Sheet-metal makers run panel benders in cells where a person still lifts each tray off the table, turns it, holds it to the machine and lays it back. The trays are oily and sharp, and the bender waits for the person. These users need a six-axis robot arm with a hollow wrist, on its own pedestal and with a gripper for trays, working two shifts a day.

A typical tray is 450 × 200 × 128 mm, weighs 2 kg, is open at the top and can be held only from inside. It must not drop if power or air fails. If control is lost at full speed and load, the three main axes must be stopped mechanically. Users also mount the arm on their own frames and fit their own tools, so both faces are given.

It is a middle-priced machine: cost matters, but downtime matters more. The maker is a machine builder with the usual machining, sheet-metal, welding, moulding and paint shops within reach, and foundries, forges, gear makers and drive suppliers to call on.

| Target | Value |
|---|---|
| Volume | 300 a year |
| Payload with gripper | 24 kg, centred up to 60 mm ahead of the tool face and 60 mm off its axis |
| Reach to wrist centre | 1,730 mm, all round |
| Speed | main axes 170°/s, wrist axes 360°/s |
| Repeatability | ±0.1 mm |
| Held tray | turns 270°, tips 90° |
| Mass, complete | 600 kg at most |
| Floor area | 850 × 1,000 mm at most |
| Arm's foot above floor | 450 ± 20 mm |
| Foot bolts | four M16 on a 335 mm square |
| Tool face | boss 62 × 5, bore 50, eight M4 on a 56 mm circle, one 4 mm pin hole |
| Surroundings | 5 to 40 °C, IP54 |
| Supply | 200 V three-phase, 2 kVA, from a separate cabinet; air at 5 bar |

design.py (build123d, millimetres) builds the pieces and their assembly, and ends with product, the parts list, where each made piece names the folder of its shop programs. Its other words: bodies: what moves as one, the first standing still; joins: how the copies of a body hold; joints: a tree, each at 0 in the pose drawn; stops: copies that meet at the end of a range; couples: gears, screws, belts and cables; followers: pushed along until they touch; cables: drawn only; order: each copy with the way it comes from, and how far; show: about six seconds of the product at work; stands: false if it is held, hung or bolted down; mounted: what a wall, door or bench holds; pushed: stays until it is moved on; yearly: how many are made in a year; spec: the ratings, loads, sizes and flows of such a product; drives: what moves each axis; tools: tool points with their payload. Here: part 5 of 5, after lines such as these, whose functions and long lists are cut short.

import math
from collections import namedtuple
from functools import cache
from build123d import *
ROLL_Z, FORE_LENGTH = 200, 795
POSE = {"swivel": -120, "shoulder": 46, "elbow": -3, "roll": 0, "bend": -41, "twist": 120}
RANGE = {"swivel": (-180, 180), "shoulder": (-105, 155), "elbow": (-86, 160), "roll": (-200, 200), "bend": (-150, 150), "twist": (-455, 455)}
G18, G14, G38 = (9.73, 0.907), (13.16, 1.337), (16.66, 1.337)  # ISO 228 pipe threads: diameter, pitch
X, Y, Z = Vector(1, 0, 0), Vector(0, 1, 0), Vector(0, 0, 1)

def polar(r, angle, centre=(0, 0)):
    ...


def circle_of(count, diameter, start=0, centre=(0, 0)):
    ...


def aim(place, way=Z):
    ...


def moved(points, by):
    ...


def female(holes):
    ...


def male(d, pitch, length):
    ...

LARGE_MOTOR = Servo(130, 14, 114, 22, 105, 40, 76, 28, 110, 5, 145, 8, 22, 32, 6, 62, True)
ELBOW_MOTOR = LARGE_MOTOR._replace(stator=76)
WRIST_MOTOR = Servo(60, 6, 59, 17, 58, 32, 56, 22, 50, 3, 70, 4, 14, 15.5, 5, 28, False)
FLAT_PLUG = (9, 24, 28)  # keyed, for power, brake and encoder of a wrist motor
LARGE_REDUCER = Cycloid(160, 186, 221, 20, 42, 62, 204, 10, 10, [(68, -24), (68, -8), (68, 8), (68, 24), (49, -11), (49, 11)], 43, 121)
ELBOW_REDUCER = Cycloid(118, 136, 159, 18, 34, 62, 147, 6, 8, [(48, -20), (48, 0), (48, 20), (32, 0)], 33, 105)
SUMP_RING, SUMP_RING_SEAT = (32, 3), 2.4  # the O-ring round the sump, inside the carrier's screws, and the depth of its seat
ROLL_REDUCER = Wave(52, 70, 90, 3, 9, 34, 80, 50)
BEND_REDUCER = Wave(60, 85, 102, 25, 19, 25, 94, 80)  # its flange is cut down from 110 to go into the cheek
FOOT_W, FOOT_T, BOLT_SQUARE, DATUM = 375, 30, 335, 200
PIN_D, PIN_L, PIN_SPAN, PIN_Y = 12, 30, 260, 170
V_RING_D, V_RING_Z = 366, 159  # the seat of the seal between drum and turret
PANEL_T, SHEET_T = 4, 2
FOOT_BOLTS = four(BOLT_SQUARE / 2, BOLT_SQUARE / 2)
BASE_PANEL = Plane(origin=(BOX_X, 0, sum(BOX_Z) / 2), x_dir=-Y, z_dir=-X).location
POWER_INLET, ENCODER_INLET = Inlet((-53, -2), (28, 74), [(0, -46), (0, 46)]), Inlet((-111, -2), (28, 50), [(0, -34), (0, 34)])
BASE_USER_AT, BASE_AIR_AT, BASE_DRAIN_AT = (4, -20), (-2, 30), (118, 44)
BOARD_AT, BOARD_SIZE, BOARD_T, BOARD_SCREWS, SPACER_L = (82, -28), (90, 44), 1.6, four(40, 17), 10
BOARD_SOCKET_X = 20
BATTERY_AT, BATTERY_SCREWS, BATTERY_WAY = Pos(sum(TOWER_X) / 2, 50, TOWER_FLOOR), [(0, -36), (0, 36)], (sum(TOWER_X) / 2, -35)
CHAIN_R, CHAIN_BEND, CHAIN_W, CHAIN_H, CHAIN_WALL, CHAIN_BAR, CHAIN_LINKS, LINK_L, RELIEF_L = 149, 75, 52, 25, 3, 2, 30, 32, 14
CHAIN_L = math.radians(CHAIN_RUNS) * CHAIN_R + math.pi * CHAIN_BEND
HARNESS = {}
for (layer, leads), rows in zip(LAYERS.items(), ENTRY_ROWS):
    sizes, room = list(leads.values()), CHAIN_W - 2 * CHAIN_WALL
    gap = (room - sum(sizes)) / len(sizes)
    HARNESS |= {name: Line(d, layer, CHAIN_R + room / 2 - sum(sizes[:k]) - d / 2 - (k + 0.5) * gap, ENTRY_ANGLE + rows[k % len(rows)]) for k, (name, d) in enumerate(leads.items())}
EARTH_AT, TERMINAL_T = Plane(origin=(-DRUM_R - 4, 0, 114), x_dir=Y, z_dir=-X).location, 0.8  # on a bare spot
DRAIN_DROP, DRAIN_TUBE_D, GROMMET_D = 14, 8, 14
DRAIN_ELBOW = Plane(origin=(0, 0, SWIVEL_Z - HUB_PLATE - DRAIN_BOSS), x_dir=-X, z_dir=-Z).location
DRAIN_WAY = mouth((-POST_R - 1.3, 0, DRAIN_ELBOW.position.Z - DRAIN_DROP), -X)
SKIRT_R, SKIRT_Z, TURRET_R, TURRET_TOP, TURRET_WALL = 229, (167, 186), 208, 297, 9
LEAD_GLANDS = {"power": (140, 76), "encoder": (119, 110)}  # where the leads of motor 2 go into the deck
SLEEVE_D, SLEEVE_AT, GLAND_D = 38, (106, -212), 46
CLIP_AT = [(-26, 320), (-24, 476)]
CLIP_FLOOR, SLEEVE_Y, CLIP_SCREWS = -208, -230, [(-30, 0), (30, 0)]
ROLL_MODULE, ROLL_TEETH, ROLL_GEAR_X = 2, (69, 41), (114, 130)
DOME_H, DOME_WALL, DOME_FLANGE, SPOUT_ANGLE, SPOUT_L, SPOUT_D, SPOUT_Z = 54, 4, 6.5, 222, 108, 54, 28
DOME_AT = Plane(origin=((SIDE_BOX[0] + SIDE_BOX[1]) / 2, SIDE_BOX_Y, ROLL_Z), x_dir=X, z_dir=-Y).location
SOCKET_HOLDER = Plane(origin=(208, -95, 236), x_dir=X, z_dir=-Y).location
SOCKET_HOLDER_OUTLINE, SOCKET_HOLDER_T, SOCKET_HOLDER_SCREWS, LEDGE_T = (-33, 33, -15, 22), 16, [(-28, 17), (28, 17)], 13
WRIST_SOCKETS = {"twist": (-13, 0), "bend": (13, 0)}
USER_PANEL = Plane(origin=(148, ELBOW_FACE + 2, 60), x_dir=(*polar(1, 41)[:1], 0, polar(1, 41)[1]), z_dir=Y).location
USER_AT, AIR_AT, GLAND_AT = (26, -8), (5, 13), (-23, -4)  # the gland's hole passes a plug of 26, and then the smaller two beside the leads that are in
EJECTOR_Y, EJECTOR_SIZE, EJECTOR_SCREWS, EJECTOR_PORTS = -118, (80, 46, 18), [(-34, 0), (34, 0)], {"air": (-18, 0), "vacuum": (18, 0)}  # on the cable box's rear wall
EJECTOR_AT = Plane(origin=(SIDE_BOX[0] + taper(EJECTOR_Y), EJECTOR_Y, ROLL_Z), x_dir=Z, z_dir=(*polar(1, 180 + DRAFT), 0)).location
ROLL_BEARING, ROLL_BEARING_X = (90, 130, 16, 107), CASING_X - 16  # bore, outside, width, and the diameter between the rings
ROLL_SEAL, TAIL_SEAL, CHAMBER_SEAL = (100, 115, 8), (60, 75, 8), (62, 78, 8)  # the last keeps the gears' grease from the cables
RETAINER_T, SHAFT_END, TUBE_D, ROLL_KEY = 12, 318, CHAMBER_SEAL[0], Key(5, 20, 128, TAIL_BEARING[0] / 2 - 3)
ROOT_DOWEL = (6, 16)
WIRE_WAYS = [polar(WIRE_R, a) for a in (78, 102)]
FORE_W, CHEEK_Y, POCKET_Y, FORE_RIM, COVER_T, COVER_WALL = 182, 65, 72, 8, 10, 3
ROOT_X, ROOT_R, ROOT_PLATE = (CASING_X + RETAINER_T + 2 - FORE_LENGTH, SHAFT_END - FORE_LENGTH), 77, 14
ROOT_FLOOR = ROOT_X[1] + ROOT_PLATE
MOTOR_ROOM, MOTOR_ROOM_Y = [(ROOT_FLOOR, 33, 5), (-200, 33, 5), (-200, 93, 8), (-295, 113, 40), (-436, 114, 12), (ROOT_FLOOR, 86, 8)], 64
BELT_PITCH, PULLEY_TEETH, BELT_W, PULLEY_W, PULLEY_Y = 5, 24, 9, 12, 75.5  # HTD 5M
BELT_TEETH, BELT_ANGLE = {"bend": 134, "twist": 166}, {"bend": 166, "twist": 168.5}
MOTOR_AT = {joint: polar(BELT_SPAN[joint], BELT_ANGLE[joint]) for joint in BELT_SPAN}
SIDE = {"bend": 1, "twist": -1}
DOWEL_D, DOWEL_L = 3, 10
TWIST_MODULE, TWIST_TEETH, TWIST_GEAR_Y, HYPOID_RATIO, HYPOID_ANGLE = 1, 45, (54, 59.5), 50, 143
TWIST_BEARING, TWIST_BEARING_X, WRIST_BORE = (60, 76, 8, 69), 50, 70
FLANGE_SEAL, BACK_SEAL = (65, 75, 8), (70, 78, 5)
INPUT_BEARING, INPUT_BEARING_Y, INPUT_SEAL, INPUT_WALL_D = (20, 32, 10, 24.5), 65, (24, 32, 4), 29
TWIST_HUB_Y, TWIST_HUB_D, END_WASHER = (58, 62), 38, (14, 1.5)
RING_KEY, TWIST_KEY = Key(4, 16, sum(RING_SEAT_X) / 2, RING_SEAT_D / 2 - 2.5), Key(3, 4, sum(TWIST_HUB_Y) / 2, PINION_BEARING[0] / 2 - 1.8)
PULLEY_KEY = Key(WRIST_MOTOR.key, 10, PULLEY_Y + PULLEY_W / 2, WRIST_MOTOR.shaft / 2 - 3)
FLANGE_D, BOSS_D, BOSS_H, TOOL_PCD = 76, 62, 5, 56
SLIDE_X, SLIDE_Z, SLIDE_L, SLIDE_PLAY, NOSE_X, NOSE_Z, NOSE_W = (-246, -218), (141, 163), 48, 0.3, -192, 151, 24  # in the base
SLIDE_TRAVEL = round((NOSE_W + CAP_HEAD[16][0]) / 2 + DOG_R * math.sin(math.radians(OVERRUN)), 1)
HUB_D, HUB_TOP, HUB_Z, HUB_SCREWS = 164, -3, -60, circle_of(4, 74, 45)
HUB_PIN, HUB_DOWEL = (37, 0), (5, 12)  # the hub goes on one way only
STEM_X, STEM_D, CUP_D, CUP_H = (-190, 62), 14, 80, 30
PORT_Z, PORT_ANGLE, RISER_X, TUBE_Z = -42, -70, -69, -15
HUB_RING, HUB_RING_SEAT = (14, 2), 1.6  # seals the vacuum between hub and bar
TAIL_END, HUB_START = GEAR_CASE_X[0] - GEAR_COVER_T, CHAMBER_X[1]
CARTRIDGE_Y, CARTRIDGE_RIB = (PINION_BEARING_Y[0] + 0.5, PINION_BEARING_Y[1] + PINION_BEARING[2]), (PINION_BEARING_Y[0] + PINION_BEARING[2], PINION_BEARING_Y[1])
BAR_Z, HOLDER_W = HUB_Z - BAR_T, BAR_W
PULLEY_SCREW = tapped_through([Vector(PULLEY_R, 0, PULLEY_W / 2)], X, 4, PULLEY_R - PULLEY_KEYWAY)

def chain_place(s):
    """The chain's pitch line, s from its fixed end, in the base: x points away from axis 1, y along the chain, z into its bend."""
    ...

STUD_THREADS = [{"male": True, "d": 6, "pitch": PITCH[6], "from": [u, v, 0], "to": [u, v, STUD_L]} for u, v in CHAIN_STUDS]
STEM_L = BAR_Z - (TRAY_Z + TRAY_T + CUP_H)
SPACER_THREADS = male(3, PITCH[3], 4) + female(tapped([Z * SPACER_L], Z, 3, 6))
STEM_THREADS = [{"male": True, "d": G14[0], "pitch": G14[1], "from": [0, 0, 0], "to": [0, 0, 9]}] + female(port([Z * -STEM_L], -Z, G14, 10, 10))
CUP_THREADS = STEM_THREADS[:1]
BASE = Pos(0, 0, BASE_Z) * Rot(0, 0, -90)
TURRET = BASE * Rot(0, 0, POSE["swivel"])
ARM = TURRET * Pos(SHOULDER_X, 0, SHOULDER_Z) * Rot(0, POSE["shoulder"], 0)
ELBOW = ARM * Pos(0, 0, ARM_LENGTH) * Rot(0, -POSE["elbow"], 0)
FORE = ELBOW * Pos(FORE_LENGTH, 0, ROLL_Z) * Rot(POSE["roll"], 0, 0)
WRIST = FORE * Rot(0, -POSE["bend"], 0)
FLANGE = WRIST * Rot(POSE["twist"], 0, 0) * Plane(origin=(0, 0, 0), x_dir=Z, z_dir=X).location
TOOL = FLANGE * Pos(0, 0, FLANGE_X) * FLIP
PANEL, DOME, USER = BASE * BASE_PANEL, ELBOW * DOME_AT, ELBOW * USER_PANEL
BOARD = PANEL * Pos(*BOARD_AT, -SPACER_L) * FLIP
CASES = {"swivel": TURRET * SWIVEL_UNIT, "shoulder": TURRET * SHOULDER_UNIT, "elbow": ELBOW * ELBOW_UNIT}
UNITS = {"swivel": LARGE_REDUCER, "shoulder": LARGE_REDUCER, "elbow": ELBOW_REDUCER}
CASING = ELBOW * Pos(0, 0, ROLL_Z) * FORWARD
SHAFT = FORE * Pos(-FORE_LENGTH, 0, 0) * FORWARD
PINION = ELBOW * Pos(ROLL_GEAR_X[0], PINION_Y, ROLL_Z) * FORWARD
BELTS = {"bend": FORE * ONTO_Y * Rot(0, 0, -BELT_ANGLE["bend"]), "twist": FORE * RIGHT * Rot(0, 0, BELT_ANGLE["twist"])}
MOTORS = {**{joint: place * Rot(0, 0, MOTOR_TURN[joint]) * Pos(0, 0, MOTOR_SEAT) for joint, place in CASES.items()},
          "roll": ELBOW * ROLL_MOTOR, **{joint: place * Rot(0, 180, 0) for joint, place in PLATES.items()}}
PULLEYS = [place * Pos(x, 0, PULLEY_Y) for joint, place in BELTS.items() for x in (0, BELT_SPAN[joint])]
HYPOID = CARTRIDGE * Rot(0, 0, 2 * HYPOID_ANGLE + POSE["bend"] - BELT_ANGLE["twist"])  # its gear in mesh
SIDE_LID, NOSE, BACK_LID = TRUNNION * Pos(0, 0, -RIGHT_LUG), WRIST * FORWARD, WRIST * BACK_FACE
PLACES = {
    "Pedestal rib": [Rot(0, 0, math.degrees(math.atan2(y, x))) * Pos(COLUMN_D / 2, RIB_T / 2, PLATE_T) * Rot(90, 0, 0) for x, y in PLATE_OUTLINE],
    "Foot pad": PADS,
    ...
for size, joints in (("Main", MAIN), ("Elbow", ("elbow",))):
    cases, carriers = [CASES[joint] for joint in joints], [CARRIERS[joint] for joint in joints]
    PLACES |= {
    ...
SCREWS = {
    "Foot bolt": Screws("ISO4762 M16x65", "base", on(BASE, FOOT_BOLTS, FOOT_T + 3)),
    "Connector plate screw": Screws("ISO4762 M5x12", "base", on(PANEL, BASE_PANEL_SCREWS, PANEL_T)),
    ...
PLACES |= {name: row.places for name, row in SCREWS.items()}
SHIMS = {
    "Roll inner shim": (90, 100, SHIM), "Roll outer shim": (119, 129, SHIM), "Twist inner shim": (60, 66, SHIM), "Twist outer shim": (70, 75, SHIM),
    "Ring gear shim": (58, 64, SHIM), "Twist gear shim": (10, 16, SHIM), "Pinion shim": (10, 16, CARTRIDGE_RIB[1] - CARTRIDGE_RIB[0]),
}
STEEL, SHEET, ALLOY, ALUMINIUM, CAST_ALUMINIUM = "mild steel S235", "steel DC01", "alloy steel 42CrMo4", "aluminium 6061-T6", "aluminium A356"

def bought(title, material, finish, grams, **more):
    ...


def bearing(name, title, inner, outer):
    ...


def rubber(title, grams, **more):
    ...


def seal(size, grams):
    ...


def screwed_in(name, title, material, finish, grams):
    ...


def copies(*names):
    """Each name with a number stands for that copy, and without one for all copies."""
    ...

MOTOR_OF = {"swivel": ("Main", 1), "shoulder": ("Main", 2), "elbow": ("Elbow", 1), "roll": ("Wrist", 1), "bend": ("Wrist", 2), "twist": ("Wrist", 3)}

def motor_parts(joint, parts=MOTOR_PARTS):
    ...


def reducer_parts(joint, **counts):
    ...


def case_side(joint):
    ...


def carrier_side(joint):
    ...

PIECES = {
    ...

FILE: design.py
    **bearing("End bearing", "angular contact ball bearing 7200 B, 10 x 30 x 9, 40 degrees, 7 kN, 3.35 kN static", 14, 16),
    **bearing("Input bearing", "sealed double-row angular contact ball bearing 3804-2RS C3, 20 x 32 x 10, 5.8 kN", 11, 14),
    **{f"{size} case O-ring": {"bought": f"ORING {u.pilot - 5}x3"} for size, u in (("Main", LARGE_REDUCER), ("Elbow", ELBOW_REDUCER))},
    "Carrier O-ring": {"bought": "ORING {}x{}".format(*SUMP_RING)}, "Hub O-ring": {"bought": "ORING {}x{}".format(*HUB_RING)},
    "Motor O-ring": {"bought": f"ORING {LARGE_MOTOR.pilot + 4}x2"},
    "Roll seal": seal(ROLL_SEAL, 35), "Tail seal": seal(TAIL_SEAL, 22), "Flange seal": seal(FLANGE_SEAL, 12), "Back seal": seal(BACK_SEAL, 9), "Chamber seal": seal(CHAMBER_SEAL, 24), "Input seal": seal(INPUT_SEAL, 3),
    "V-ring": rubber(f"V-ring axial lip seal, slim type L, for a seat of {V_RING_D}, on which it is stretched from 337, 8 wide as fitted", 28),
    "Foot pin": {"bought": f"ISO2338 {PIN_D}x{PIN_L}"}, "Tool pin": {"bought": "ISO2338 4x10"}, "Dowel pin": {"bought": f"ISO2338 {DOWEL_D}x{DOWEL_L}"}, "Foot washer": {"bought": "ISO7089 M16"},
    "Forearm pin": {"bought": "ISO2338 {}x{}".format(*ROOT_DOWEL)}, "Hub pin": {"bought": "ISO2338 {}x{}".format(*HUB_DOWEL)},
    "Forearm washer": bought("washer ISO 7092, 8.4 x 15 x 1.6, 300 HV", "steel C45", "zinc steel", 1.5),
    "Diamond pin": bought(f"diamond dowel pin {PIN_D} m6 x {PIN_L}, hardened and ground", "bearing steel 100Cr6", "steel", 21),
    "Chain washer": {"bought": "ISO7089 M6"}, "Chain nut": {"bought": "ISO4032 M6"},
    **{name: bought(f"feather key {key.width} x {key.width} x {key.length}, DIN 6885 A", "steel C45", "steel", grams) for name, key, grams in (("Roll key", ROLL_KEY, 4), ("Ring gear key", RING_KEY, 1.9), ("Pulley key", PULLEY_KEY, 1.8))},
    "End washer": bought("countersunk shaft end washer {} x {} for M4".format(*END_WASHER), "steel C45", "blackened steel", 1.3),
    "Twist key": bought("feather key 3 x 3 x 4, DIN 6885 B", "steel C45", "steel", 0.3),
    "Shaft circlip": bought("shaft circlip DIN 471 60 x 2, groove 57 x 2.15", "spring steel", "blackened steel", 13, flexible=True),
    "Ring gear circlip": bought("shaft circlip DIN 471 58 x 2, groove 55 x 2.15", "spring steel", "blackened steel", 12, flexible=True),
    "Roll bearing circlip": bought("shaft circlip DIN 471 90 x 3, groove 86.5 x 3.15", "spring steel", "blackened steel", 45, flexible=True),
    "Flange circlip": bought("shaft circlip without lugs, constant section, 60 x 2, groove 57 x 2.15", "spring steel", "steel", 15, flexible=True),
    "Chamber circlip": bought("bore circlip without lugs, constant section, 78 x 2.5, groove 81 x 2.65", "spring steel", "steel", 21, flexible=True),
    **{name: bought(f"shim ring {d} x {outside} x {t:g}, from a set in steps of 0.02", "spring steel", "steel", round(0.0062 * (outside**2 - d**2) * t, 1)) for name, (d, outside, t) in SHIMS.items()},
    "Pulley": bought(f"timing pulley HTD 5M, {PULLEY_TEETH} teeth, bore 14 with keyway, flanged", ALUMINIUM, "aluminium", 30, threads=female(PULLEY_SCREW)),
    **{f"{joint.title()} belt": rubber(f"timing belt round-tooth 5 mm, 9 wide, endless, {teeth_ * BELT_PITCH} long, {teeth_} teeth", teeth_ // 5, flexible=True) for joint, teeth_ in BELT_TEETH.items()},
    "Controller socket": bought("rectangular panel connector, keyed, modular, 500 V, 10 poles of 40 A and 30 of 10 A, IP65", "aluminium A380", "grey paint", 200),
    "Encoder socket": bought("rectangular panel connector, short size, keyed, shielded, 50 V, 32 poles of 5 A, IP65", "aluminium A380", "grey paint", 140),
    **{name: bought(f"circular energy chain {CHAIN_W} x {CHAIN_H}, bend radius {CHAIN_BEND}, {CHAIN_LINKS} links that snap open, with shelves, end brackets and strain relief", material, finish, grams, **more)
       for name, material, finish, grams, more in (("Energy chain", "PA6-GF30", "black plastic", 260, {}), ("Energy chain end", STEEL, "zinc steel", 35, {"threads": STUD_THREADS}))},
    "Entry frame": bought("split cable entry frame with gasket and eleven slit grommets, IP54", "PA6", "black plastic", 120),
    "Socket holder": bought("holder with two flat keyed connector pairs of 12 poles, 250 V 9 A", "PA6", "black plastic", 55),
    "Battery pack": bought("lithium battery pack 3.6 V 8 Ah in a case with two lugs, with fuse and keyed socket", "PA6", "black plastic", 110),
    "Board spacer": bought("hexagon spacer M3 x 10, male and female", "brass C360", "brass", 2, threads=SPACER_THREADS),
    "Sleeve cuff": rubber("split cuff for cable sleeve 38, hole 46", 20),
    "Earth terminal": bought("cranked cable lug for M5, uninsulated, 4 mm2", "copper", "tin", 0.85),
    "Sleeve clamp": bought("saddle clamp for cable sleeve 38", "PA6", "black plastic", 30),
    "Drain elbow": bought("push-in swivel elbow M10x1, tube 8", "brass C360", "nickel", 25, threads=male(10, 1, 8)),
    "Drain grommet": rubber(f"plug grommet for tube {DRAIN_TUBE_D}, hole {GROMMET_D}", 2),
    "Lead grommet": rubber("split sealing insert for two leads of 7", 1.5),
    "Cup stem": bought(f"suction cup stem G1/4, {STEM_L} long, with a valve that shuts if its cup is open", "stainless steel 304", "stainless steel", 190, threads=STEM_THREADS),
    "Suction cup": rubber("suction cup for oily sheet, 80 across, G1/4, 170 N", 55, threads=CUP_THREADS),
    **screwed_in("User socket", "circular panel connector M25, keyed, 17 poles", "brass C360", "nickel", 60),
    **screwed_in("Air bulkhead", "push-in bulkhead fitting G3/8, tube 8", "brass C360", "nickel", 35),
    **screwed_in("Cable gland", "split cable gland M32 x 1.5 for three leads, IP66", "PA6", "black plastic", 26),
    **screwed_in("Large gland", "split cable gland M32 x 1.5, with an insert for cable 10 mm, IP66", "PA6", "black plastic", 30),
    **screwed_in("Small gland", "split cable gland M20 x 1.5, with an insert for cable 5 mm, IP66", "PA6", "black plastic", 12),
    **screwed_in("Grease outlet", "push-in bulkhead fitting G1/4, tube 8, with screw cap", "brass C360", "nickel", 30),
    **screwed_in("Drain plug", "hexagon screw plug M10x1", STEEL, "zinc steel", 12),
    **screwed_in("Grease nipple", "grease nipple DIN 71412 A M6x1", STEEL, "zinc steel", 3),
    **screwed_in("Tube fitting", "push-in fitting G1/8, tube 6", "brass C360", "nickel", 10),
    "Tube elbow": bought("push-in swivel elbow G1/8, long, tube 6", "brass C360", "nickel", 22, threads=male(*G18, 6)),
    **screwed_in("Gallery plug", "hexagon screw plug G1/8", "brass C360", "nickel", 8),
    **screwed_in("Vacuum inlet", "push-in fitting G1/8, tube 8", "brass C360", "black plastic", 14),
    "Ejector": bought("compact vacuum ejector with 24 V suction and blow-off valves, non-return valve and vacuum switch, 5 bar, 85 % vacuum, 40 l/min, IP65", "PA6", "black plastic", 120),
    **{name: {"bought": row.size, "finish": "blackened steel"} for name, row in SCREWS.items()},
}

BODIES = {
    "base": copies("Base", *carrier_side("swivel")),
    "stop slide": copies("Stop slide", "Swivel buffer"),
    "turret": copies("Turret", "Turret top cover", "Turret side cover", "Lifting bracket", "Shoulder buffer", "Energy chain end", "Chain washer", "Chain nut", "Entry frame", "Large gland", "Small gland", "Sleeve cuff-1", "Grease nipple-1", "Grease nipple-2", *case_side("swivel"), *case_side("shoulder")),
    "lower arm": copies("Lower arm", "Arm cover", "Elbow buffer", "Sleeve clamp", "Drain plug", *carrier_side("shoulder"), *carrier_side("elbow")),
    "elbow": copies("Elbow housing", "Cable dome", "Sleeve cuff-2", "Socket holder", "User panel", "User socket-2", "Air bulkhead-2", "Cable gland", "Ejector", "Grease nipple-3", "Grease nipple-4", *case_side("elbow"), "Roll reducer case",
                    *motor_parts("roll", ("stator", "brake", "encoder")), "Roll bearing outer ring", "Roll outer shim", "Tail bearing outer ring", "Chamber seal", "Chamber circlip", "Bearing retainer", "Roll seal", "Gear cover", "Tail seal"),
    "forearm": copies("Forearm", "Roll shaft", "Roll gear", "Roll key", "Shaft circlip", "Roll bearing circlip", "Roll inner shim", "Lead grommet", "Forearm pin", "Forearm washer", "Roll bearing inner ring", "Tail bearing inner ring", "Motor plate", "Bend belt", "Twist belt", "Left belt cover", "Right belt cover",
                      *[part for joint in SIDE for part in motor_parts(joint, ("stator", "brake", "encoder"))], "Bend reducer case", "Cheek bearing outer ring"),
    "wrist": copies("Wrist housing", "Bend reducer flexspline", "Wrist side cover", "Trunnion", "Cheek bearing inner ring", "Input bearing outer ring", "Input seal", "Pinion cartridge", "Cartridge shim", "Head bearing outer ring", "End bearing outer ring",
                    "Dowel pin", "Back bearing outer ring", "Wrist back cover", "Back seal", "Wrist nose", "Flange seal", "Twist bearing outer ring", "Twist outer shim", "Grease nipple-5"),
    "flange": copies("Tool flange", "Hypoid ring gear", "Ring gear key", "Ring gear shim", "Ring gear circlip", "Flange circlip", "Twist inner shim", "Twist bearing inner ring", "Back bearing inner ring",
                     "Tool pin", "Gripper adapter", "Hub pin", "Gripper hub", "Gripper bar", "End plate", "Cup holder", "Cup stem", "Suction cup", "Tube fitting", "Tube elbow", "Gallery plug", "Vacuum inlet", "Hub O-ring", "Tray"),
    **{f"{joint} rotor": motor_parts(joint, ["rotor"]) + reducer_parts(joint, input_gear=1) for joint in CASES},
    "roll rotor": copies("Wrist motor rotor-1", "Roll reducer wave generator"),
    "roll pinion": copies("Roll pinion", "Pinion half", "Roll reducer flexspline"),
    "bend rotor": copies("Wrist motor rotor-2", "Pulley-2"),
    "bend input": copies("Bend reducer wave generator", "Pulley-1"),
    "twist rotor": copies("Wrist motor rotor-3", "Pulley-4"),
    "twist input": copies("Twist input gear", "Pulley-3", "Pulley key", "Input bearing inner ring"),
    "hypoid pinion": copies("Hypoid pinion", "Twist gear", "Twist key", "Twist gear shim", "End washer", "Pinion shim", "Head bearing inner ring", "End bearing inner ring"),
}
for name, row in SCREWS.items():
    BODIES[row.body] += copies(name)

# Liquid gasket closes the joint faces of all covers and plates, screws and plugs have thread locker, and the keyed gears sit in retaining compound,
# which takes their keys' play and seals their seats; none of these films is drawn or listed
WELDS = [("Pedestal column", "Pedestal foot"), ("Pedestal top", "Pedestal column"), ("Foot pad", "Pedestal top")] + [("Pedestal rib", part) for part in ("Pedestal foot", "Pedestal column", "Pedestal top")]
# Shaft seals are drawn at their nominal size, without the 0.2 by which they are larger than their seats
PRESSED = [("Foot pin", "Foot pad-2"), ("Diamond pin", "Foot pad-3"), ("Tool pin", "Gripper adapter"), ("Hub pin", "Gripper hub"), ("Forearm pin", "Roll shaft"),
           ("Sleeve cuff-1", "Turret"), ("Sleeve cuff-2", "Cable dome"), ("Drain grommet", "Base"), ("Lead grommet", "Roll shaft"), ("V-ring", "Base"),
           ("Roll seal", "Bearing retainer"), ("Tail seal", "Gear cover"), ("Flange seal", "Wrist nose"), ("Back seal", "Wrist back cover"), ("Chamber seal", "Elbow housing"), ("Input seal", "Trunnion"),
           ("Tail bearing outer ring", "Elbow housing"), ("Cheek bearing outer ring", "Forearm"), ("Cheek bearing inner ring", "Trunnion"), ("Input bearing inner ring", "Twist input gear"),
           ("Head bearing outer ring", "Pinion cartridge"), ("End bearing outer ring", "Pinion cartridge"), ("Head bearing inner ring", "Hypoid pinion"), ("End bearing inner ring", "Hypoid pinion"),
           ("Roll bearing inner ring", "Roll shaft"), ("Twist bearing inner ring", "Tool flange"), ("Back bearing outer ring", "Wrist back cover"), ("Dowel pin", "Wrist housing")]
BONDED = [("Input bearing outer ring", "Trunnion")]  # in retaining compound, so that the bearing keeps its play


def point(frame, *p):
    return [round(v, 4) for v in (frame * Pos(*p)).position]


def way(frame, direction=Z):
    return [round(v, 6) for v in aim(frame, Vector(direction))]


def hinge(name, on_, moves, frame, direction=Z):
    travel = {"range": [v - POSE[name] for v in RANGE[name]]} if name in RANGE else {}
    return {"name": name, "type": "hinge", "on": on_, "moves": moves, "at": point(frame), "axis": way(frame, direction), **travel}


JOINTS = [
    hinge("swivel", "base", "turret", CASES["swivel"]),
    hinge("shoulder", "turret", "lower arm", CASES["shoulder"]),
    hinge("elbow", "lower arm", "elbow", CASES["elbow"], -Z),
    hinge("roll", "elbow", "forearm", CASING * Pos(0, 0, ROLL_BEARING_X)),
    hinge("bend", "forearm", "wrist", FORE, -Y),
    hinge("twist", "wrist", "flange", FLANGE * Pos(0, 0, TWIST_BEARING_X)),
    *[hinge(f"{joint} rotor", link, f"{joint} rotor", MOTORS[joint]) for joint, link in zip(MOTORS, ("turret", "turret", "elbow", "elbow", "forearm", "forearm"))],
    hinge("roll pinion", "elbow", "roll pinion", PINION),
    hinge("bend input", "forearm", "bend input", PULLEYS[0], -Z),
    hinge("twist input", "wrist", "twist input", PULLEYS[2], -Z),
    hinge("hypoid pinion", "wrist", "hypoid pinion", HYPOID * Pos(0, 0, CARTRIDGE_RIB[0]), -Z),
    {"name": "stop slide", "type": "slide", "on": "base", "moves": "stop slide", "at": point(BASE, sum(SLIDE_X) / 2, 0, sum(SLIDE_Z) / 2), "axis": way(BASE, Y), "range": [-SLIDE_TRAVEL, SLIDE_TRAVEL]},
]
COUPLES = [
    *[{"follows": f"{joint} rotor", "drive": joint, "ratio": sense * UNITS[joint].ratio, "between": reducer_parts(joint, input_gear=1, carrier=1), "unit": True} for joint, sense in zip(CASES, (-1, 1, 1))],
    {"follows": "roll pinion", "drive": "roll", "ratio": -ROLL_TEETH[0] / ROLL_TEETH[1], "between": ["Roll pinion-1", "Roll gear-1"]},
    {"follows": "roll rotor", "drive": "roll pinion", "ratio": -ROLL_REDUCER.ratio, "between": ["Roll reducer wave generator-1", "Roll reducer flexspline-1"], "unit": True},
    {"follows": "bend input", "drive": "bend", "ratio": -BEND_REDUCER.ratio, "between": ["Bend reducer wave generator-1", "Bend reducer flexspline-1"], "unit": True},
    {"follows": "bend rotor", "drive": "bend input", "between": ["Pulley-2", "Pulley-1"], "belt": "Bend belt-1"},
    {"follows": "hypoid pinion", "drive": "twist", "ratio": HYPOID_RATIO, "between": ["Hypoid pinion-1", "Hypoid ring gear-1"], "unit": True},
    {"follows": "twist input", "drive": "hypoid pinion", "ratio": -1, "between": ["Twist input gear-1", "Twist gear-1"]},
    {"follows": "twist rotor", "drive": "twist input", "between": ["Pulley-4", "Pulley-3"], "belt": "Twist belt-1"},
]
# Rated and peak torque in N m, each the less of what the gearing and its bearings bear and the motor gives through them; degrees a second.
RATINGS = {"swivel": (1225, 3060, 197), "shoulder": (1225, 3060, 190), "elbow": (510, 1275, 210), "roll": (54, 115, 410), "bend": (60, 96, 410), "twist": (35, 70, 620)}
DRIVES = [{"joint": joint, "by": motor_parts(joint, ("stator", "rotor")), "rated": rated, "peak": peak, "speed": speed, "brake": True, **({"with": "bend"} if joint == "twist" else {})} for joint, (rated, peak, speed) in RATINGS.items()]


# ---------------------------------------------------------------- order of assembly
def put(names, frame, direction=Z, travel=60):
    names = [names] if isinstance(names, str) else names
    return {"put": [copy for name in names for copy in ([name] if name[0] == "@" else copies(name))], "from": way(frame, direction), "travel": travel}


def led(name, frame, *moves):
    """Put in by several straight moves, given from its place outward."""
    return {"put": [name] if name[0] == "@" else copies(name), "path": [way(frame, move) for move in moves]}


def drive_in(*names, travel=80):
    """Screws and fittings, each along its own axis."""
    return [put(name, PLACES[name.split("-")[0]][int(name.split("-")[1]) - 1 if "-" in name else 0], Z, travel) for name in names]


def first(*names):
    return {"put": copies(*names)}


def group(name, *steps):
    return {"group": name, "steps": list(steps)}


def rings(name, k=1):
    return [f"{name} bearing inner ring-{k}", f"{name} bearing outer ring-{k}"]


def fit_reducer(joint):
    size, k = MOTOR_OF[joint]
    return [group(f"{joint} reducer", first(*reducer_parts(joint, case=1, carrier=1, bearing=2, disc=2, crank=3)), put(f"{size} case O-ring-{k}", CASES[joint])),
            put(f"@{joint} reducer", CASES[joint], -Z, 100), *drive_in(f"{joint.title()} case screw")]


def fit_buffers(joint, travel):
    return drive_in(*[f"{joint} buffer{part}-{k}" for k in (1, 2) for part in ("", " screw")], travel=travel)


def geared_motor(joint):
    return group(f"{joint} motor", first(*motor_parts(joint)), put(f"Motor O-ring-{list(CASES).index(joint) + 1}", MOTORS[joint], -Z), put(reducer_parts(joint, input_gear=1), MOTORS[joint], -Z), *drive_in(f"{joint.title()} gear screw"))


def fit_belt_drive(joint):
    """With the motor's plate slid in, the belt goes round its pulley, and the driven pulley onto its shaft in the belt's loop; the plate is drawn back and screwed tight."""
    k, name, out = list(SIDE).index(joint) + 1, joint.title(), BELTS[joint]
    return [group(f"{joint} motor", first(*motor_parts(joint)), put(f"Motor plate-{k}", out), *drive_in(f"{name} motor screw", travel=130), put(f"Pulley-{2 * k}", out), *drive_in(f"{name} rotor set screw")),
            put(f"@{joint} motor", out, Z, 160), put(f"{name} belt", out), put(f"Pulley-{2 * k - 1}", out), *drive_in(f"{name} input set screw", travel=14), *drive_in(f"{name} plate screw"),
            put("Left belt cover" if k == 1 else "Right belt cover", out), *drive_in(f"{name} cover screw")]


WORLD = Pos()
ORDER = [
    first("Pedestal foot"), put("Pedestal column", WORLD), put("Pedestal rib", WORLD, Z, 420), put("Pedestal top", WORLD), put("Foot pad", WORLD), put(["Foot pin", "Diamond pin"], WORLD),
    group("turret on base", first("Turret"), *drive_in("Dog screw"), *fit_buffers("Shoulder", 60), *fit_reducer("swivel"),
          group("base", first("Base"), *drive_in("Floor plug"), put("Drain grommet", PANEL, Z, 240),
                group("stop slide", first("Stop slide"), *fit_buffers("Swivel", 80)), put("@stop slide", WORLD), put("Slide keeper", WORLD), *drive_in("Keeper screw"),
                put("V-ring", WORLD), put("Carrier O-ring-1", WORLD), put(["Energy chain", "Energy chain end"], WORLD, Z, 200), *drive_in("Chain screw", travel=200), put("Earth terminal", PANEL, Z, 140), *drive_in("Earth screw", travel=140),
                put("Battery pack", WORLD, Z, 100), *drive_in("Battery screw"), put("Battery lid", WORLD), *drive_in("Battery lid screw")),
          put("@base", WORLD, -Z, 300), *drive_in("Swivel hub screw", travel=150), put("Drain elbow", WORLD, -Z, 150), *drive_in("Chain washer", "Chain nut", travel=120),
          led("Entry frame", TURRET, (0, 0, 12), (20, -8, 0), (0, 0, 100)), *drive_in("Entry frame screw", travel=120)),
    put("@turret on base", WORLD), *[led(f"Foot {part}-{k + 1}", BASE, (0, 0, 70), (x, y, 0)) for part in ("washer", "bolt") for k, (x, y) in enumerate(FOOT_BOLTS)],
    geared_motor("swivel"), led("@swivel motor", TURRET, (0, 0, 56), (-26, 26, 0), (0, 0, 450)), *drive_in("Swivel motor screw", "Grease nipple-1", "Grease nipple-2", travel=200),
    put(["Large gland", "Small gland"], WORLD), put("Sleeve cuff-1", WORLD),
    *fit_reducer("shoulder"), geared_motor("shoulder"), put("@shoulder motor", CASES["shoulder"], Z, 250), *drive_in("Shoulder motor screw", travel=200),
    group("lower arm", first("Lower arm"), *fit_buffers("Elbow", 40), put(["Carrier O-ring-2", "Carrier O-ring-3"], ARM, Y)), put("@lower arm", ARM, -Y), *drive_in("Shoulder hub screw", "Drain plug-1"),
    group("elbow", first("Elbow housing"), *fit_reducer("elbow"), put("Chamber circlip", SHAFT, -Z, 80),
          group("roll shaft", first("Roll shaft"), put("Forearm pin", SHAFT), *[put(part, SHAFT, -Z, 220) for part in (rings("Roll"), "Roll inner shim", "Roll bearing circlip", "Lead grommet")]),
          put("Roll outer shim", SHAFT), put("@roll shaft", SHAFT, Z, 230),
          group("retainer", first("Bearing retainer"), put("Roll seal", SHAFT)), put("@retainer", SHAFT), *drive_in("Retainer screw"),
          put("Chamber seal", SHAFT, -Z, 80), put(rings("Tail"), SHAFT, -Z, 80), put([f"Roll reducer {part}" for part in ("case", "flexspline", "wave generator")], SHAFT, -Z, 80), *drive_in("Roll reducer screw"),
          led("Roll key", SHAFT, (4, 0, 0), (0, 0, -60)), *[put(part, SHAFT, -Z) for part in ("Roll pinion", "Roll gear", "Shaft circlip", "Pinion half")], *drive_in("Roll pinion screw"),
          put(motor_parts("roll"), SHAFT, Z, 160), *drive_in("Roll motor screw", travel=150), *drive_in("Generator screw"),
          group("gear cover", first("Gear cover"), put("Tail seal", SHAFT)), put("@gear cover", SHAFT, -Z), *drive_in("Gear cover screw"),
          group("user panel", first("User panel"), *drive_in("User socket-2", "Air bulkhead-2"), put("Cable gland", USER)), put("@user panel", USER), *drive_in("User panel screw"),
          geared_motor("elbow"), put("@elbow motor", CASES["elbow"], Z, 150), *drive_in("Elbow motor screw", "Grease nipple-3", "Grease nipple-4", travel=160),
          put("Ejector", ELBOW * EJECTOR_AT), *drive_in("Ejector screw"), *drive_in("Roll outlet plug", travel=20),
          put("Socket holder", DOME, Z, 100), *drive_in("Socket holder screw"),
          group("dome", first("Cable dome"), *drive_in("Sleeve cuff-2")), put("@dome", DOME), *drive_in("Dome screw")),
    put("@elbow", ARM, Y, 40), *drive_in("Elbow hub screw", "Drain plug-2"),
    put("Forearm", FORE, X), *drive_in("Forearm washer", "Forearm screw", travel=500),
    group("wrist", first("Wrist housing"), *drive_in(*copies("Dowel pin"), "Wrist outlet plug"),
          group("cartridge", first("Pinion cartridge"), put(rings("Head"), HYPOID, -Z), put("Hypoid pinion", HYPOID, -Z), put("Pinion shim", HYPOID), put(rings("End"), HYPOID)),
          put("Cartridge shim", HYPOID), put("@cartridge", HYPOID), *drive_in("Cartridge screw"), *[put(part, HYPOID) for part in ("Twist gear shim", "Twist key", "Twist gear", "End washer")], *drive_in("Pinion end screw"),
          put("Wrist side cover", HYPOID), *drive_in("Wrist side screw", "Grease nipple-5")),
    put("@wrist", WRIST, X, 200), put([f"Bend reducer {part}" for part in ("case", "flexspline", "wave generator")], FORE, Y), *drive_in("Bend reducer screw"), *drive_in("Bend output screw", travel=150),
    group("flange", first("Wrist nose"), put("Flange seal", FLANGE), put(rings("Twist"), FLANGE, -Z), put("Tool flange", FLANGE, Z, 170),
          *[put(part, FLANGE, -Z, 140) for part in ("Twist inner shim", "Flange circlip", "Twist outer shim", "Ring gear shim-1")], put("Ring gear key", FLANGE, X)),
    put("@flange", FLANGE, Z, 150), *drive_in("Nose screw"), *[put(part, BACK_LID, Z, 120) for part in ("Hypoid ring gear", "Ring gear shim-2", "Ring gear circlip")],
    group("back cover", first("Wrist back cover"), put("Back seal", BACK_LID, -Z), put(rings("Back"), BACK_LID, -Z)), put("@back cover", BACK_LID, Z, 120), *drive_in("Back cover screw", travel=150),
    group("trunnion", first("Trunnion"), put(rings("Cheek"), HYPOID), put("Input seal", HYPOID, -Z), put("Twist input gear", HYPOID, -Z), put(rings("Input"), HYPOID)),
    put("@trunnion", HYPOID), *drive_in("Trunnion screw"), led("Pulley key", BELTS["twist"], (5, 0, 0), (0, 0, 40)), *fit_belt_drive("bend"), *fit_belt_drive("twist"),
    put("Sleeve clamp", ARM, -Y, 120), *drive_in("Clamp screw", travel=120), put("Arm cover", ARM, -Y), *drive_in("Arm cover screw"),
    put("Turret side cover", TURRET, -Y), *drive_in("Side cover screw"), put("Turret top cover", TURRET, -X, 250), *drive_in("Top cover screw"), put("Lifting bracket", WORLD, Z, 200), *drive_in("Bracket bolt"),
    group("connector plate", first("Connector plate"), put(["Controller socket", "Encoder socket", "Grease outlet"], PANEL), *drive_in("Socket screw", "User socket-1", "Air bulkhead-1"),
          put(["Blanking plate", "Option cover"], PANEL), *drive_in("Blanking plate screw", "Option cover screw", "Board spacer"), put("Backup board", BOARD), *drive_in("Board screw")),
    put("@connector plate", PANEL), *drive_in("Connector plate screw"),
    group("adapter", first("Gripper adapter"), put("Tool pin", TOOL)), put("@adapter", FLANGE), *drive_in("Adapter screw"),
    group("hub", first("Gripper hub"), put("Hub pin", TOOL), put("Tube fitting", TOOL, -X), *drive_in(*copies("Gallery plug")), put("Vacuum inlet", TOOL, (*polar(1, PORT_ANGLE), 0)), put("Hub O-ring", FLANGE)), put("@hub", FLANGE), *drive_in("Gripper hub screw"),
    group("bar", first("Gripper bar"), put("End plate", TOOL, -X), put("Cup holder", TOOL, -X), *drive_in("Cup holder screw"), put("Tube elbow", TOOL), put("Cup stem", FLANGE), put("Suction cup", FLANGE)), put("@bar", FLANGE), *drive_in("Gripper bar screw"),
    put("Tray", FLANGE, Z, 140),
]

# ---------------------------------------------------------------- electrics and air
# Supplies, all from the controller's cabinet (three-phase 200 V, 2 kVA) through the two sockets on the base.
# The leads are of torsion-proof robot cable and run unbroken to their motors, those of motors 5 and 6 to the holder in the elbow.
#   Motor phases: six amplifiers, 200 V; rated and peak 15 and 37 A on axes 1 and 2, 8 and 23 A on axis 3, 2.6 and 8 A on axes 4 to 6; the long socket, and each motor's own lead,
#     in cores of 2.5 mm2 for axes 1 and 2, 1.5 mm2 for axis 3 and 0.5 mm2 for the rest. In the chain at 40 C these 150 C cores carry 20, 14 and 6 A. Breakers and fuses are in the cabinet.
#   Earth: from the long socket to its own screw on the base, and by a core of each lead to every motor and the link that carries it.
#   Brakes: 24 V, 0.9 A each on axes 1 to 3, 0.3 A on axes 4 to 6, from six brake outputs; the long socket, and a pair in each motor's lead.
#   Encoders: 5 V, 0.15 A each, one serial pair to each amplifier; the short socket. Motors 1 to 3 have an encoder lead; for motors 4 to 6 these cores lie screened in the motor's lead.
#   Encoder memory: 3.6 V, 0.2 mA, from the battery pack through the backup board and the short socket. Only the pack feeds this line, so each encoder measures it and warns at 3.1 V.
#     The encoders draw on it only while their 5 V is off, and the pack is changed under its lid while that is on.
#   User: 17 cores, 24 V, 1 A each, and air at 5 bar, from the base's plate to the elbow's panel.
#   Ejector: five of the user cores feed its two valves, 0.1 A each, and its vacuum switch. The vacuum stays on the cups if air or power fails.
# The stop buttons on cabinet and pendant open the amplifiers' contactor and the brake outputs in two channels; the arm has no fan.
# The vacuum hose hangs outside the wrist. With this gripper the controller's limits for axes 5 and 6 are set to what its 760 mm allow:
GRIPPER_RANGE = {"bend": (-110, 0), "twist": (-30, 270)}  # within these the gripper also stays 35 clear of the forearm
FRAMES = {"base": BASE, "turret": TURRET, "lower arm": ARM, "elbow": ELBOW, "forearm": FORE, "flange": TOOL}
LEAD_BLACK, TUBE_BLUE = "black rubber", "#2858e8 plastic"


def cable(d, finish, *stretches):
    """A stretch is a body and points in its link's frame; a point may be followed by the way that the cable runs there."""
    spots = [(body, (FRAMES[body] * Pos(*p[:3])).position, aim(FRAMES[body], Vector(*p[3:])) if p[3:] else None) for body, *points in stretches for p in points]
    ways = [given or (p - spots[k - 1][1]).normalized() + (spots[k + 1][1] - p).normalized() for k, (_, p, given) in enumerate(spots)]
    return {"d": d, "finish": finish, "through": [[body, [round(v, 2) for v in p], [round(v, 3) for v in w.normalized()]] for (body, p, _), w in zip(spots, ways)]}


def round_z(r, z, *angles, sense=1):
    return [(*polar(r, a), z, *polar(sense, a + 90), 0) for a in angles]


def in_frame(place, x, y, z, direction):
    return (*(place * Pos(x, y, z)).position, *aim(place, Vector(direction)))


def bent(r, *corners):
    """Straight runs from corner to corner, bent to the radius r."""
    p = [Vector(*corner[:3]) for corner in corners]
    ways = [(b - a).normalized() for a, b in zip(p, p[1:])]
    spots = [(p[0], ways[0])]
    for corner, a, b in zip(p[1:], ways, ways[1:]):
        half = math.radians(a.get_angle(b)) / 2
        spots += [(corner - a * r * math.tan(half), a), (corner + (b - a).normalized() * (r / math.cos(half) - r), a + b), (corner + b * r * math.tan(half), b)]
    spots.append((p[-1], ways[-1]))
    return [(*spot, *way_) for k, (spot, way_) in enumerate(spots) if k == 0 or (spot - spots[k - 1][0]).length > 1]


def lead(d, finish, body, *corners):
    """A cable that stays on one link; its bends have three diameters' radius."""
    return cable(d, finish, (body, *bent(3 * d, *corners)))


def behind_plate(at_, *depths):
    return [in_frame(BASE_PANEL, *at_, -depth, -Z) for depth in depths]


def finish_of(name):
    return TUBE_BLUE if name == "air" else LEAD_BLACK


def over_axis_1(name, back, rise, *corners):
    """From the base's plate, in line with the energy chain from so far back, through chain and entry frame up to the height rise, and on by these corners in the turret."""
    (d, layer, r, angle), (at_, depth) = HARNESS[name], ON_THE_PLATE[name]
    links = [chain_place(CHAIN_L * k / CHAIN_LINKS) * Pos(r - CHAIN_R, 0, layer) for k in range(0, CHAIN_LINKS + 1, 2)]
    level = links[-1].position.Z
    lead_in = bent(3 * d, *behind_plate(at_, depth, depth + 28), *[in_frame(links[0], 0, -y, 0, Y) for y in (back, 0)])
    return cable(d, finish_of(name), ("base", *lead_in, *[in_frame(link, 0, 0, 0, Y) for link in links[1:] if link.position.Z < level - 1]),
                 ("turret", *[in_frame(TURRET.inverse() * BASE * link, 0, 0, 0, Y) for link in links if link.position.Z >= level - 1], *round_z(r, level, angle + 18, sense=-1),
                  *bent(3 * d, (*polar(r, angle + 14), level), *[(*polar(r, angle), z) for z in (level, rise)], *corners)[1:]))


def into_sleeve(k, low):
    return [(*moved(SLEEVE_SPOTS, SLEEVE_AT)[k], z) for z in (low, TURRET_TOP - TURRET_WALL)]


def through_deck(lead_, low, high):
    return [(*LEAD_GLANDS[lead_], z) for z in (low, high)]


def from_sleeve(name, k, *corners):
    """Out of the sleeve's end into the dome, and on by these corners in the elbow."""
    u, v = SLEEVE_SPOTS[k]
    return bent(3 * HARNESS[name].d, *[in_frame(DOME_AT * Rot(0, 0, SPOUT_ANGLE), x, u, SPOUT_Z + v, -X) for x in (SPOUT_L - TURRET_WALL, 55)], *corners)


def in_elbow(name, k, corners, *outside):
    return cable(HARNESS[name].d, finish_of(name), ("elbow", *from_sleeve(name, k, *corners), *outside))


def through_panel(u, v, *depths):
    return [in_frame(USER_PANEL, u, v, z, Z) for z in depths]


def through_gland(u, v, depth):
    return through_panel(GLAND_AT[0] + u, GLAND_AT[1] + v, -depth, PANEL_T + 22)


def to_holder(name):
    return [in_frame(SOCKET_HOLDER, *WRIST_SOCKETS[name], SOCKET_HOLDER_T + FLAT_PLUG[2] + out, -Z) for out in (17, 0)]

def roll_coil(name, x, way_):
    """From its socket in two slack turns round the roll shaft, then through the slot in its hub."""
    coil = [(x + k * 4, *polar(46, 90 - 90 * k, (0, ROLL_Z)), 0.08, *polar(1, -90 * k)) for k in range(8)]
    coil.append((x + 33, *polar(43, 135, (0, ROLL_Z)), 0.4, *polar(1, 36)))
    return (("elbow", in_frame(SOCKET_HOLDER, *WRIST_SOCKETS[name], 0, -Z), (x, -36, ROLL_Z + 42), *coil),
            ("forearm", (HUB_START - FORE_LENGTH, *way_, 1, 0, 0), *[(x_, way_[0], LEAD_Z, 1, 0, 0) for x_ in (ROOT_X[1], ROOT_FLOOR + 6)]))


def plug_of(joint, part, out=0):
    """Where a lead leaves a motor's plug, in its link's frame."""
    link = {"swivel": TURRET, "shoulder": TURRET, "elbow": ELBOW}[joint]
    m = ELBOW_MOTOR if joint == "elbow" else LARGE_MOTOR
    r, z = (m.body / 2 + 32, m.stator + m.brake / 2) if part == "power" else (m.cap_d / 2 + 24, m.stator + m.brake + m.cap / 2)
    return in_frame(link.inverse() * MOTORS[joint], r + out, 0, z, X)


def backward(*points):
    return [(*p[:3], *[-v for v in p[3:]]) for p in points[::-1]]


WRIST_PLUG = POCKET_Y - WRIST_MOTOR.stator - WRIST_MOTOR.brake - WRIST_MOTOR.cap - 7
LEAD_Z = MOTOR_ROOM[0][1] + 4.2  # the wrist's leads lie on the floor of the motors' room
SHEATH = [(*p, 0, 0, 1) for p in ((x, SLEEVE_Y, z) for x, z in CLIP_AT)]
SLEEVE_SPOTS = [(0, 0)] + circle_of(6, 19)  # of its seven lines
# Where each lead leaves the base's plate, and how far behind it.
ON_THE_PLATE = {"user": (BASE_USER_AT, 4), "air": (BASE_AIR_AT, 4),
                **{name: (at_, 12) for name, at_ in zip(("shoulder power", "swivel power", "elbow power", "twist", "roll", "bend"), moved([(u, v) for v in (-28, -16, -4) for u in (6, -6)], POWER_INLET.at))},
                **{f"{joint} encoder": (at_, 12) for joint, at_ in zip(CASES, moved([(6, v) for v in (-16, -6, 4)], ENCODER_INLET.at))}}
CABLES = [
    over_axis_1("swivel power", 68, 266, (-45, 65, 269), (0, 79, 266), *[(*polar(78, 45), z) for z in (306, 327)]),  # motor 1
    over_axis_1("swivel encoder", 105, 249, (-46, 61, 288), (39, 84, 337), (*polar(104, 52), 358), plug_of("swivel", "encoder", 9), plug_of("swivel", "encoder")),
    over_axis_1("shoulder power", 65, 246, (-123, -4, 285), (-51, 47, 285), (5, 90, 278), *through_deck("power", 262, 339), plug_of("shoulder", "power")),  # motor 2
    over_axis_1("shoulder encoder", 105, 251, (-9, 86, 257), (27, 97, 261), *through_deck("encoder", 281, 356), plug_of("shoulder", "encoder")),
    over_axis_1("elbow power", 32, 275, (-133, -78, 264), (-78, -119, 248), *into_sleeve(6, 256)),
    over_axis_1("elbow encoder", 65, 255, (-67, -99, 225), (9, -149, 240), *into_sleeve(0, 266)),
    over_axis_1("roll", 26, 276, (-135, -37, 269), (-46, -127, 226), *into_sleeve(1, 256)),
    over_axis_1("bend", 33, 270, (-156, -59, 256), (23, -146, 246), *into_sleeve(2, 266)),
    over_axis_1("twist", 44, 268, (-80, -71, 273), (-56, -109, 273), *into_sleeve(3, 266)),
    over_axis_1("user", 26, 256, (-149, -86, 275), (-11, -188, 255), *into_sleeve(5, 265)),
    over_axis_1("air", 28, 250, (-165, -6, 276), (-120, -106, 280), *into_sleeve(4, 262)),
    lead(DRAIN_TUBE_D, "white plastic", "base", in_frame(DRAIN_ELBOW, 22, 0, DRAIN_DROP, X), (-133, 0, DRAIN_WAY.position.Z), (-237, -86, 104), *behind_plate(BASE_DRAIN_AT, 36, 4)),  # grease from reducer 1
    cable(4, "#9cb820 plastic", ("base", in_frame(BASE_PANEL, POWER_INLET.at[0], 26, -12, -Z), (-240, 50, 110), in_frame(EARTH_AT, 17.8, 0, 2.5, -X))),  # earth
    lead(3, LEAD_BLACK, "base", (BATTERY_WAY[0], 21, 160), (*BATTERY_WAY, 160), (*BATTERY_WAY, 100), *behind_plate((BOARD_AT[0] + BOARD_SOCKET_X, BOARD_AT[1]), 40, 20)),  # battery
    lead(4, LEAD_BLACK, "base", *behind_plate((BOARD_AT[0] - BOARD_SOCKET_X, BOARD_AT[1]), 20, 38), (-274, -30, 28), (-274, 96, 28), *behind_plate((ENCODER_INLET.at[0] - 8, -20), 32, 12)),  # backup board to the short socket
    lead(7, LEAD_BLACK, "base", *behind_plate((POWER_INLET.at[0] - 8, 16), 12, 34), *behind_plate((ENCODER_INLET.at[0] - 4, 16), 34, 12)),  # the encoder cores of motors 4 to 6, over to the short socket
    # The sleeve bows out at shoulder and elbow, by the length that their ranges ask.
    cable(SLEEVE_D, "grey rubber", ("turret", (*SLEEVE_AT, TURRET_TOP - TURRET_WALL, 0, 0, 1), (*SLEEVE_AT, TURRET_TOP + 14, 0, 0, 1)),
          ("lower arm", (-50, SLEEVE_Y - 6, 40, -0.2, -0.05, 1), (SHEATH[0][0], SLEEVE_Y, 240, 0, 0.04, 1), *SHEATH, (-24, SLEEVE_Y, 560, 0, 0, 1), (-20, SLEEVE_Y - 14, 690, 0.22, 0.05, 1), (36, SLEEVE_Y + 16, 792)),
          ("elbow", *[in_frame(DOME_AT * Rot(0, 0, SPOUT_ANGLE), SPOUT_L + s, 0, SPOUT_Z, -X) for s in (14, -TURRET_WALL)])),
    in_elbow("elbow power", 5, [(192, -72, 166), (188, -43, 113), *through_gland(-0.5, -4, 33)], (134, 108, 60), (182, 124, 54), (200, 110, 12), (158, 86, -14), *backward(plug_of("elbow", "power"))),  # motor 3
    in_elbow("elbow encoder", 0, [(208, -101, 164), (205, -50, 137), *through_gland(-4, 4, 21)], (120, 100, 26), *backward(plug_of("elbow", "encoder"))),
    in_elbow("roll", 6, [(199, -65, 150), (195, -31, 95), *through_gland(4, 3, 16)], (162, 104, 62), (262, 106, 118), (295, 103, ROLL_Z - 9, 0, 0, 1)),  # motor 4
    in_elbow("user", 1, [(217, -59, 145), (198, -24, 119), *through_panel(*USER_AT, -15, -4)]),
    in_elbow("air", 4, [(196, -154, 171), (229, -59, 145), *through_panel(*AIR_AT, -18, -4)]),
    in_elbow("bend", 2, to_holder("bend")),
    in_elbow("twist", 3, to_holder("twist")),
    cable(7, LEAD_BLACK, *roll_coil("bend", 204, WIRE_WAYS[1]), ("forearm", (-400, -36, LEAD_Z, 1, -0.5, 0), (-320, WRIST_PLUG, LEAD_Z, 1, 0, 0), (MOTOR_AT["bend"][0] - 9, WRIST_PLUG, 55, 1, 0, 0))),  # motor 5
    cable(7, LEAD_BLACK, *roll_coil("twist", 196, WIRE_WAYS[0]), ("forearm", (MOTOR_AT["twist"][0] - 9, -WRIST_PLUG, 62, 1, 0, 0))),  # motor 6
    cable(5, LEAD_BLACK, ("elbow", *through_panel(*USER_AT, PANEL_T + 22), (146, 102, 92), (84, 62, 124), (78, -30, 124), (100, -104, 118), in_frame(EJECTOR_AT, -EJECTOR_SIZE[0] / 2 - 10, 0, EJECTOR_SIZE[2] / 2, X))),  # to the ejector
    cable(8, TUBE_BLUE, ("elbow", *through_panel(*AIR_AT, PANEL_T + 20), (116, 102, 100), (72, 54, 140), (62, -60, 164), in_frame(EJECTOR_AT, *EJECTOR_PORTS["air"], EJECTOR_SIZE[2] + 9, -Z))),
    cable(8, TUBE_BLUE, ("elbow", in_frame(EJECTOR_AT, *EJECTOR_PORTS["vacuum"], EJECTOR_SIZE[2] + 9, Z), (56, -60, 210), (TAIL_END, 0, ROLL_Z, 1, 0, 0)),  # vacuum, through the roll shaft to the gripper
          ("forearm", (ROOT_FLOOR, 0, 0, 1, 0, 0), (-345, -18, -20), (-275, -58, -52)),
          ("flange", (232, -128, 110), (250, -112, 44), (214, -138, -18), (112, -168, -44), (*polar(HUB_D / 2 + 22, PORT_ANGLE), PORT_Z, *polar(-1, PORT_ANGLE), 0))),
    lead(6, TUBE_BLUE, "flange", (-HUB_D / 2 - 18, 0, TUBE_Z), (STEM_X[0] + 16, 0, TUBE_Z)),  # vacuum to the far cup
]

product = {
    "name": "Six-axis hollow-wrist arm of a bending cell",
    "yearly": 300,
    "pieces": PIECES,
    "bodies": BODIES,
    "joins": [[a, b, how] for pairs, how in ((WELDS, "weld"), (PRESSED, "press"), (BONDED, "glue")) for one, other in pairs for a in copies(one) for b in copies(other)],
    "joints": JOINTS,
    "couples": COUPLES,
    "followers": [{"joint": "stop slide", "between": ["Stop slide-1", "Dog screw-1"], "pushed": True}],
    "stops": [{"joint": "stop slide", "at": side * SLIDE_TRAVEL, "between": [f"Swivel buffer-{k + 1}", "Base-1"]} for k, side in enumerate((1, -1))],
    "drives": DRIVES,
    "tools": [{"on": "Tool flange-1", "at": point(TOOL), "payload_kg": 24}],
    "cables": CABLES,
    "order": ORDER,
    "stands": False,
    "mounted": ["Pedestal foot-1"],
    "show": [{"move": {"shoulder": -30, "elbow": 5, "bend": -35}, "seconds": 1.2},
             {"move": {"swivel": 100, "twist": GRIPPER_RANGE["twist"][0] - POSE["twist"]}, "seconds": 1.5},
             {"move": {"swivel": 185, "shoulder": -10, "elbow": 30, "roll": 90, "bend": 10}, "seconds": 1.5},
             {"move": {"swivel": 0, "shoulder": -30, "elbow": 5, "roll": 0, "bend": -35, "twist": 0}, "seconds": 2},
             {"move": {"shoulder": 0, "elbow": 0, "bend": 0}, "seconds": 1}],
    "spec": {"grams": 515000, "volts": 200, "watts": 2000, "ip": 54, "mates": [["Tool flange-1", f"PCD {TOOL_PCD}"], ["Base-1", f"holes {BOLT_SQUARE}"]],
             "flows": [{"of": "air", "bar": 1, "in": point(TOOL, *polar(HUB_D / 2 + 15, PORT_ANGLE), PORT_Z), "out": point(TOOL, STEM_X[1], 0, BAR_Z - STEM_L - 10), "bore": 4}]},
}
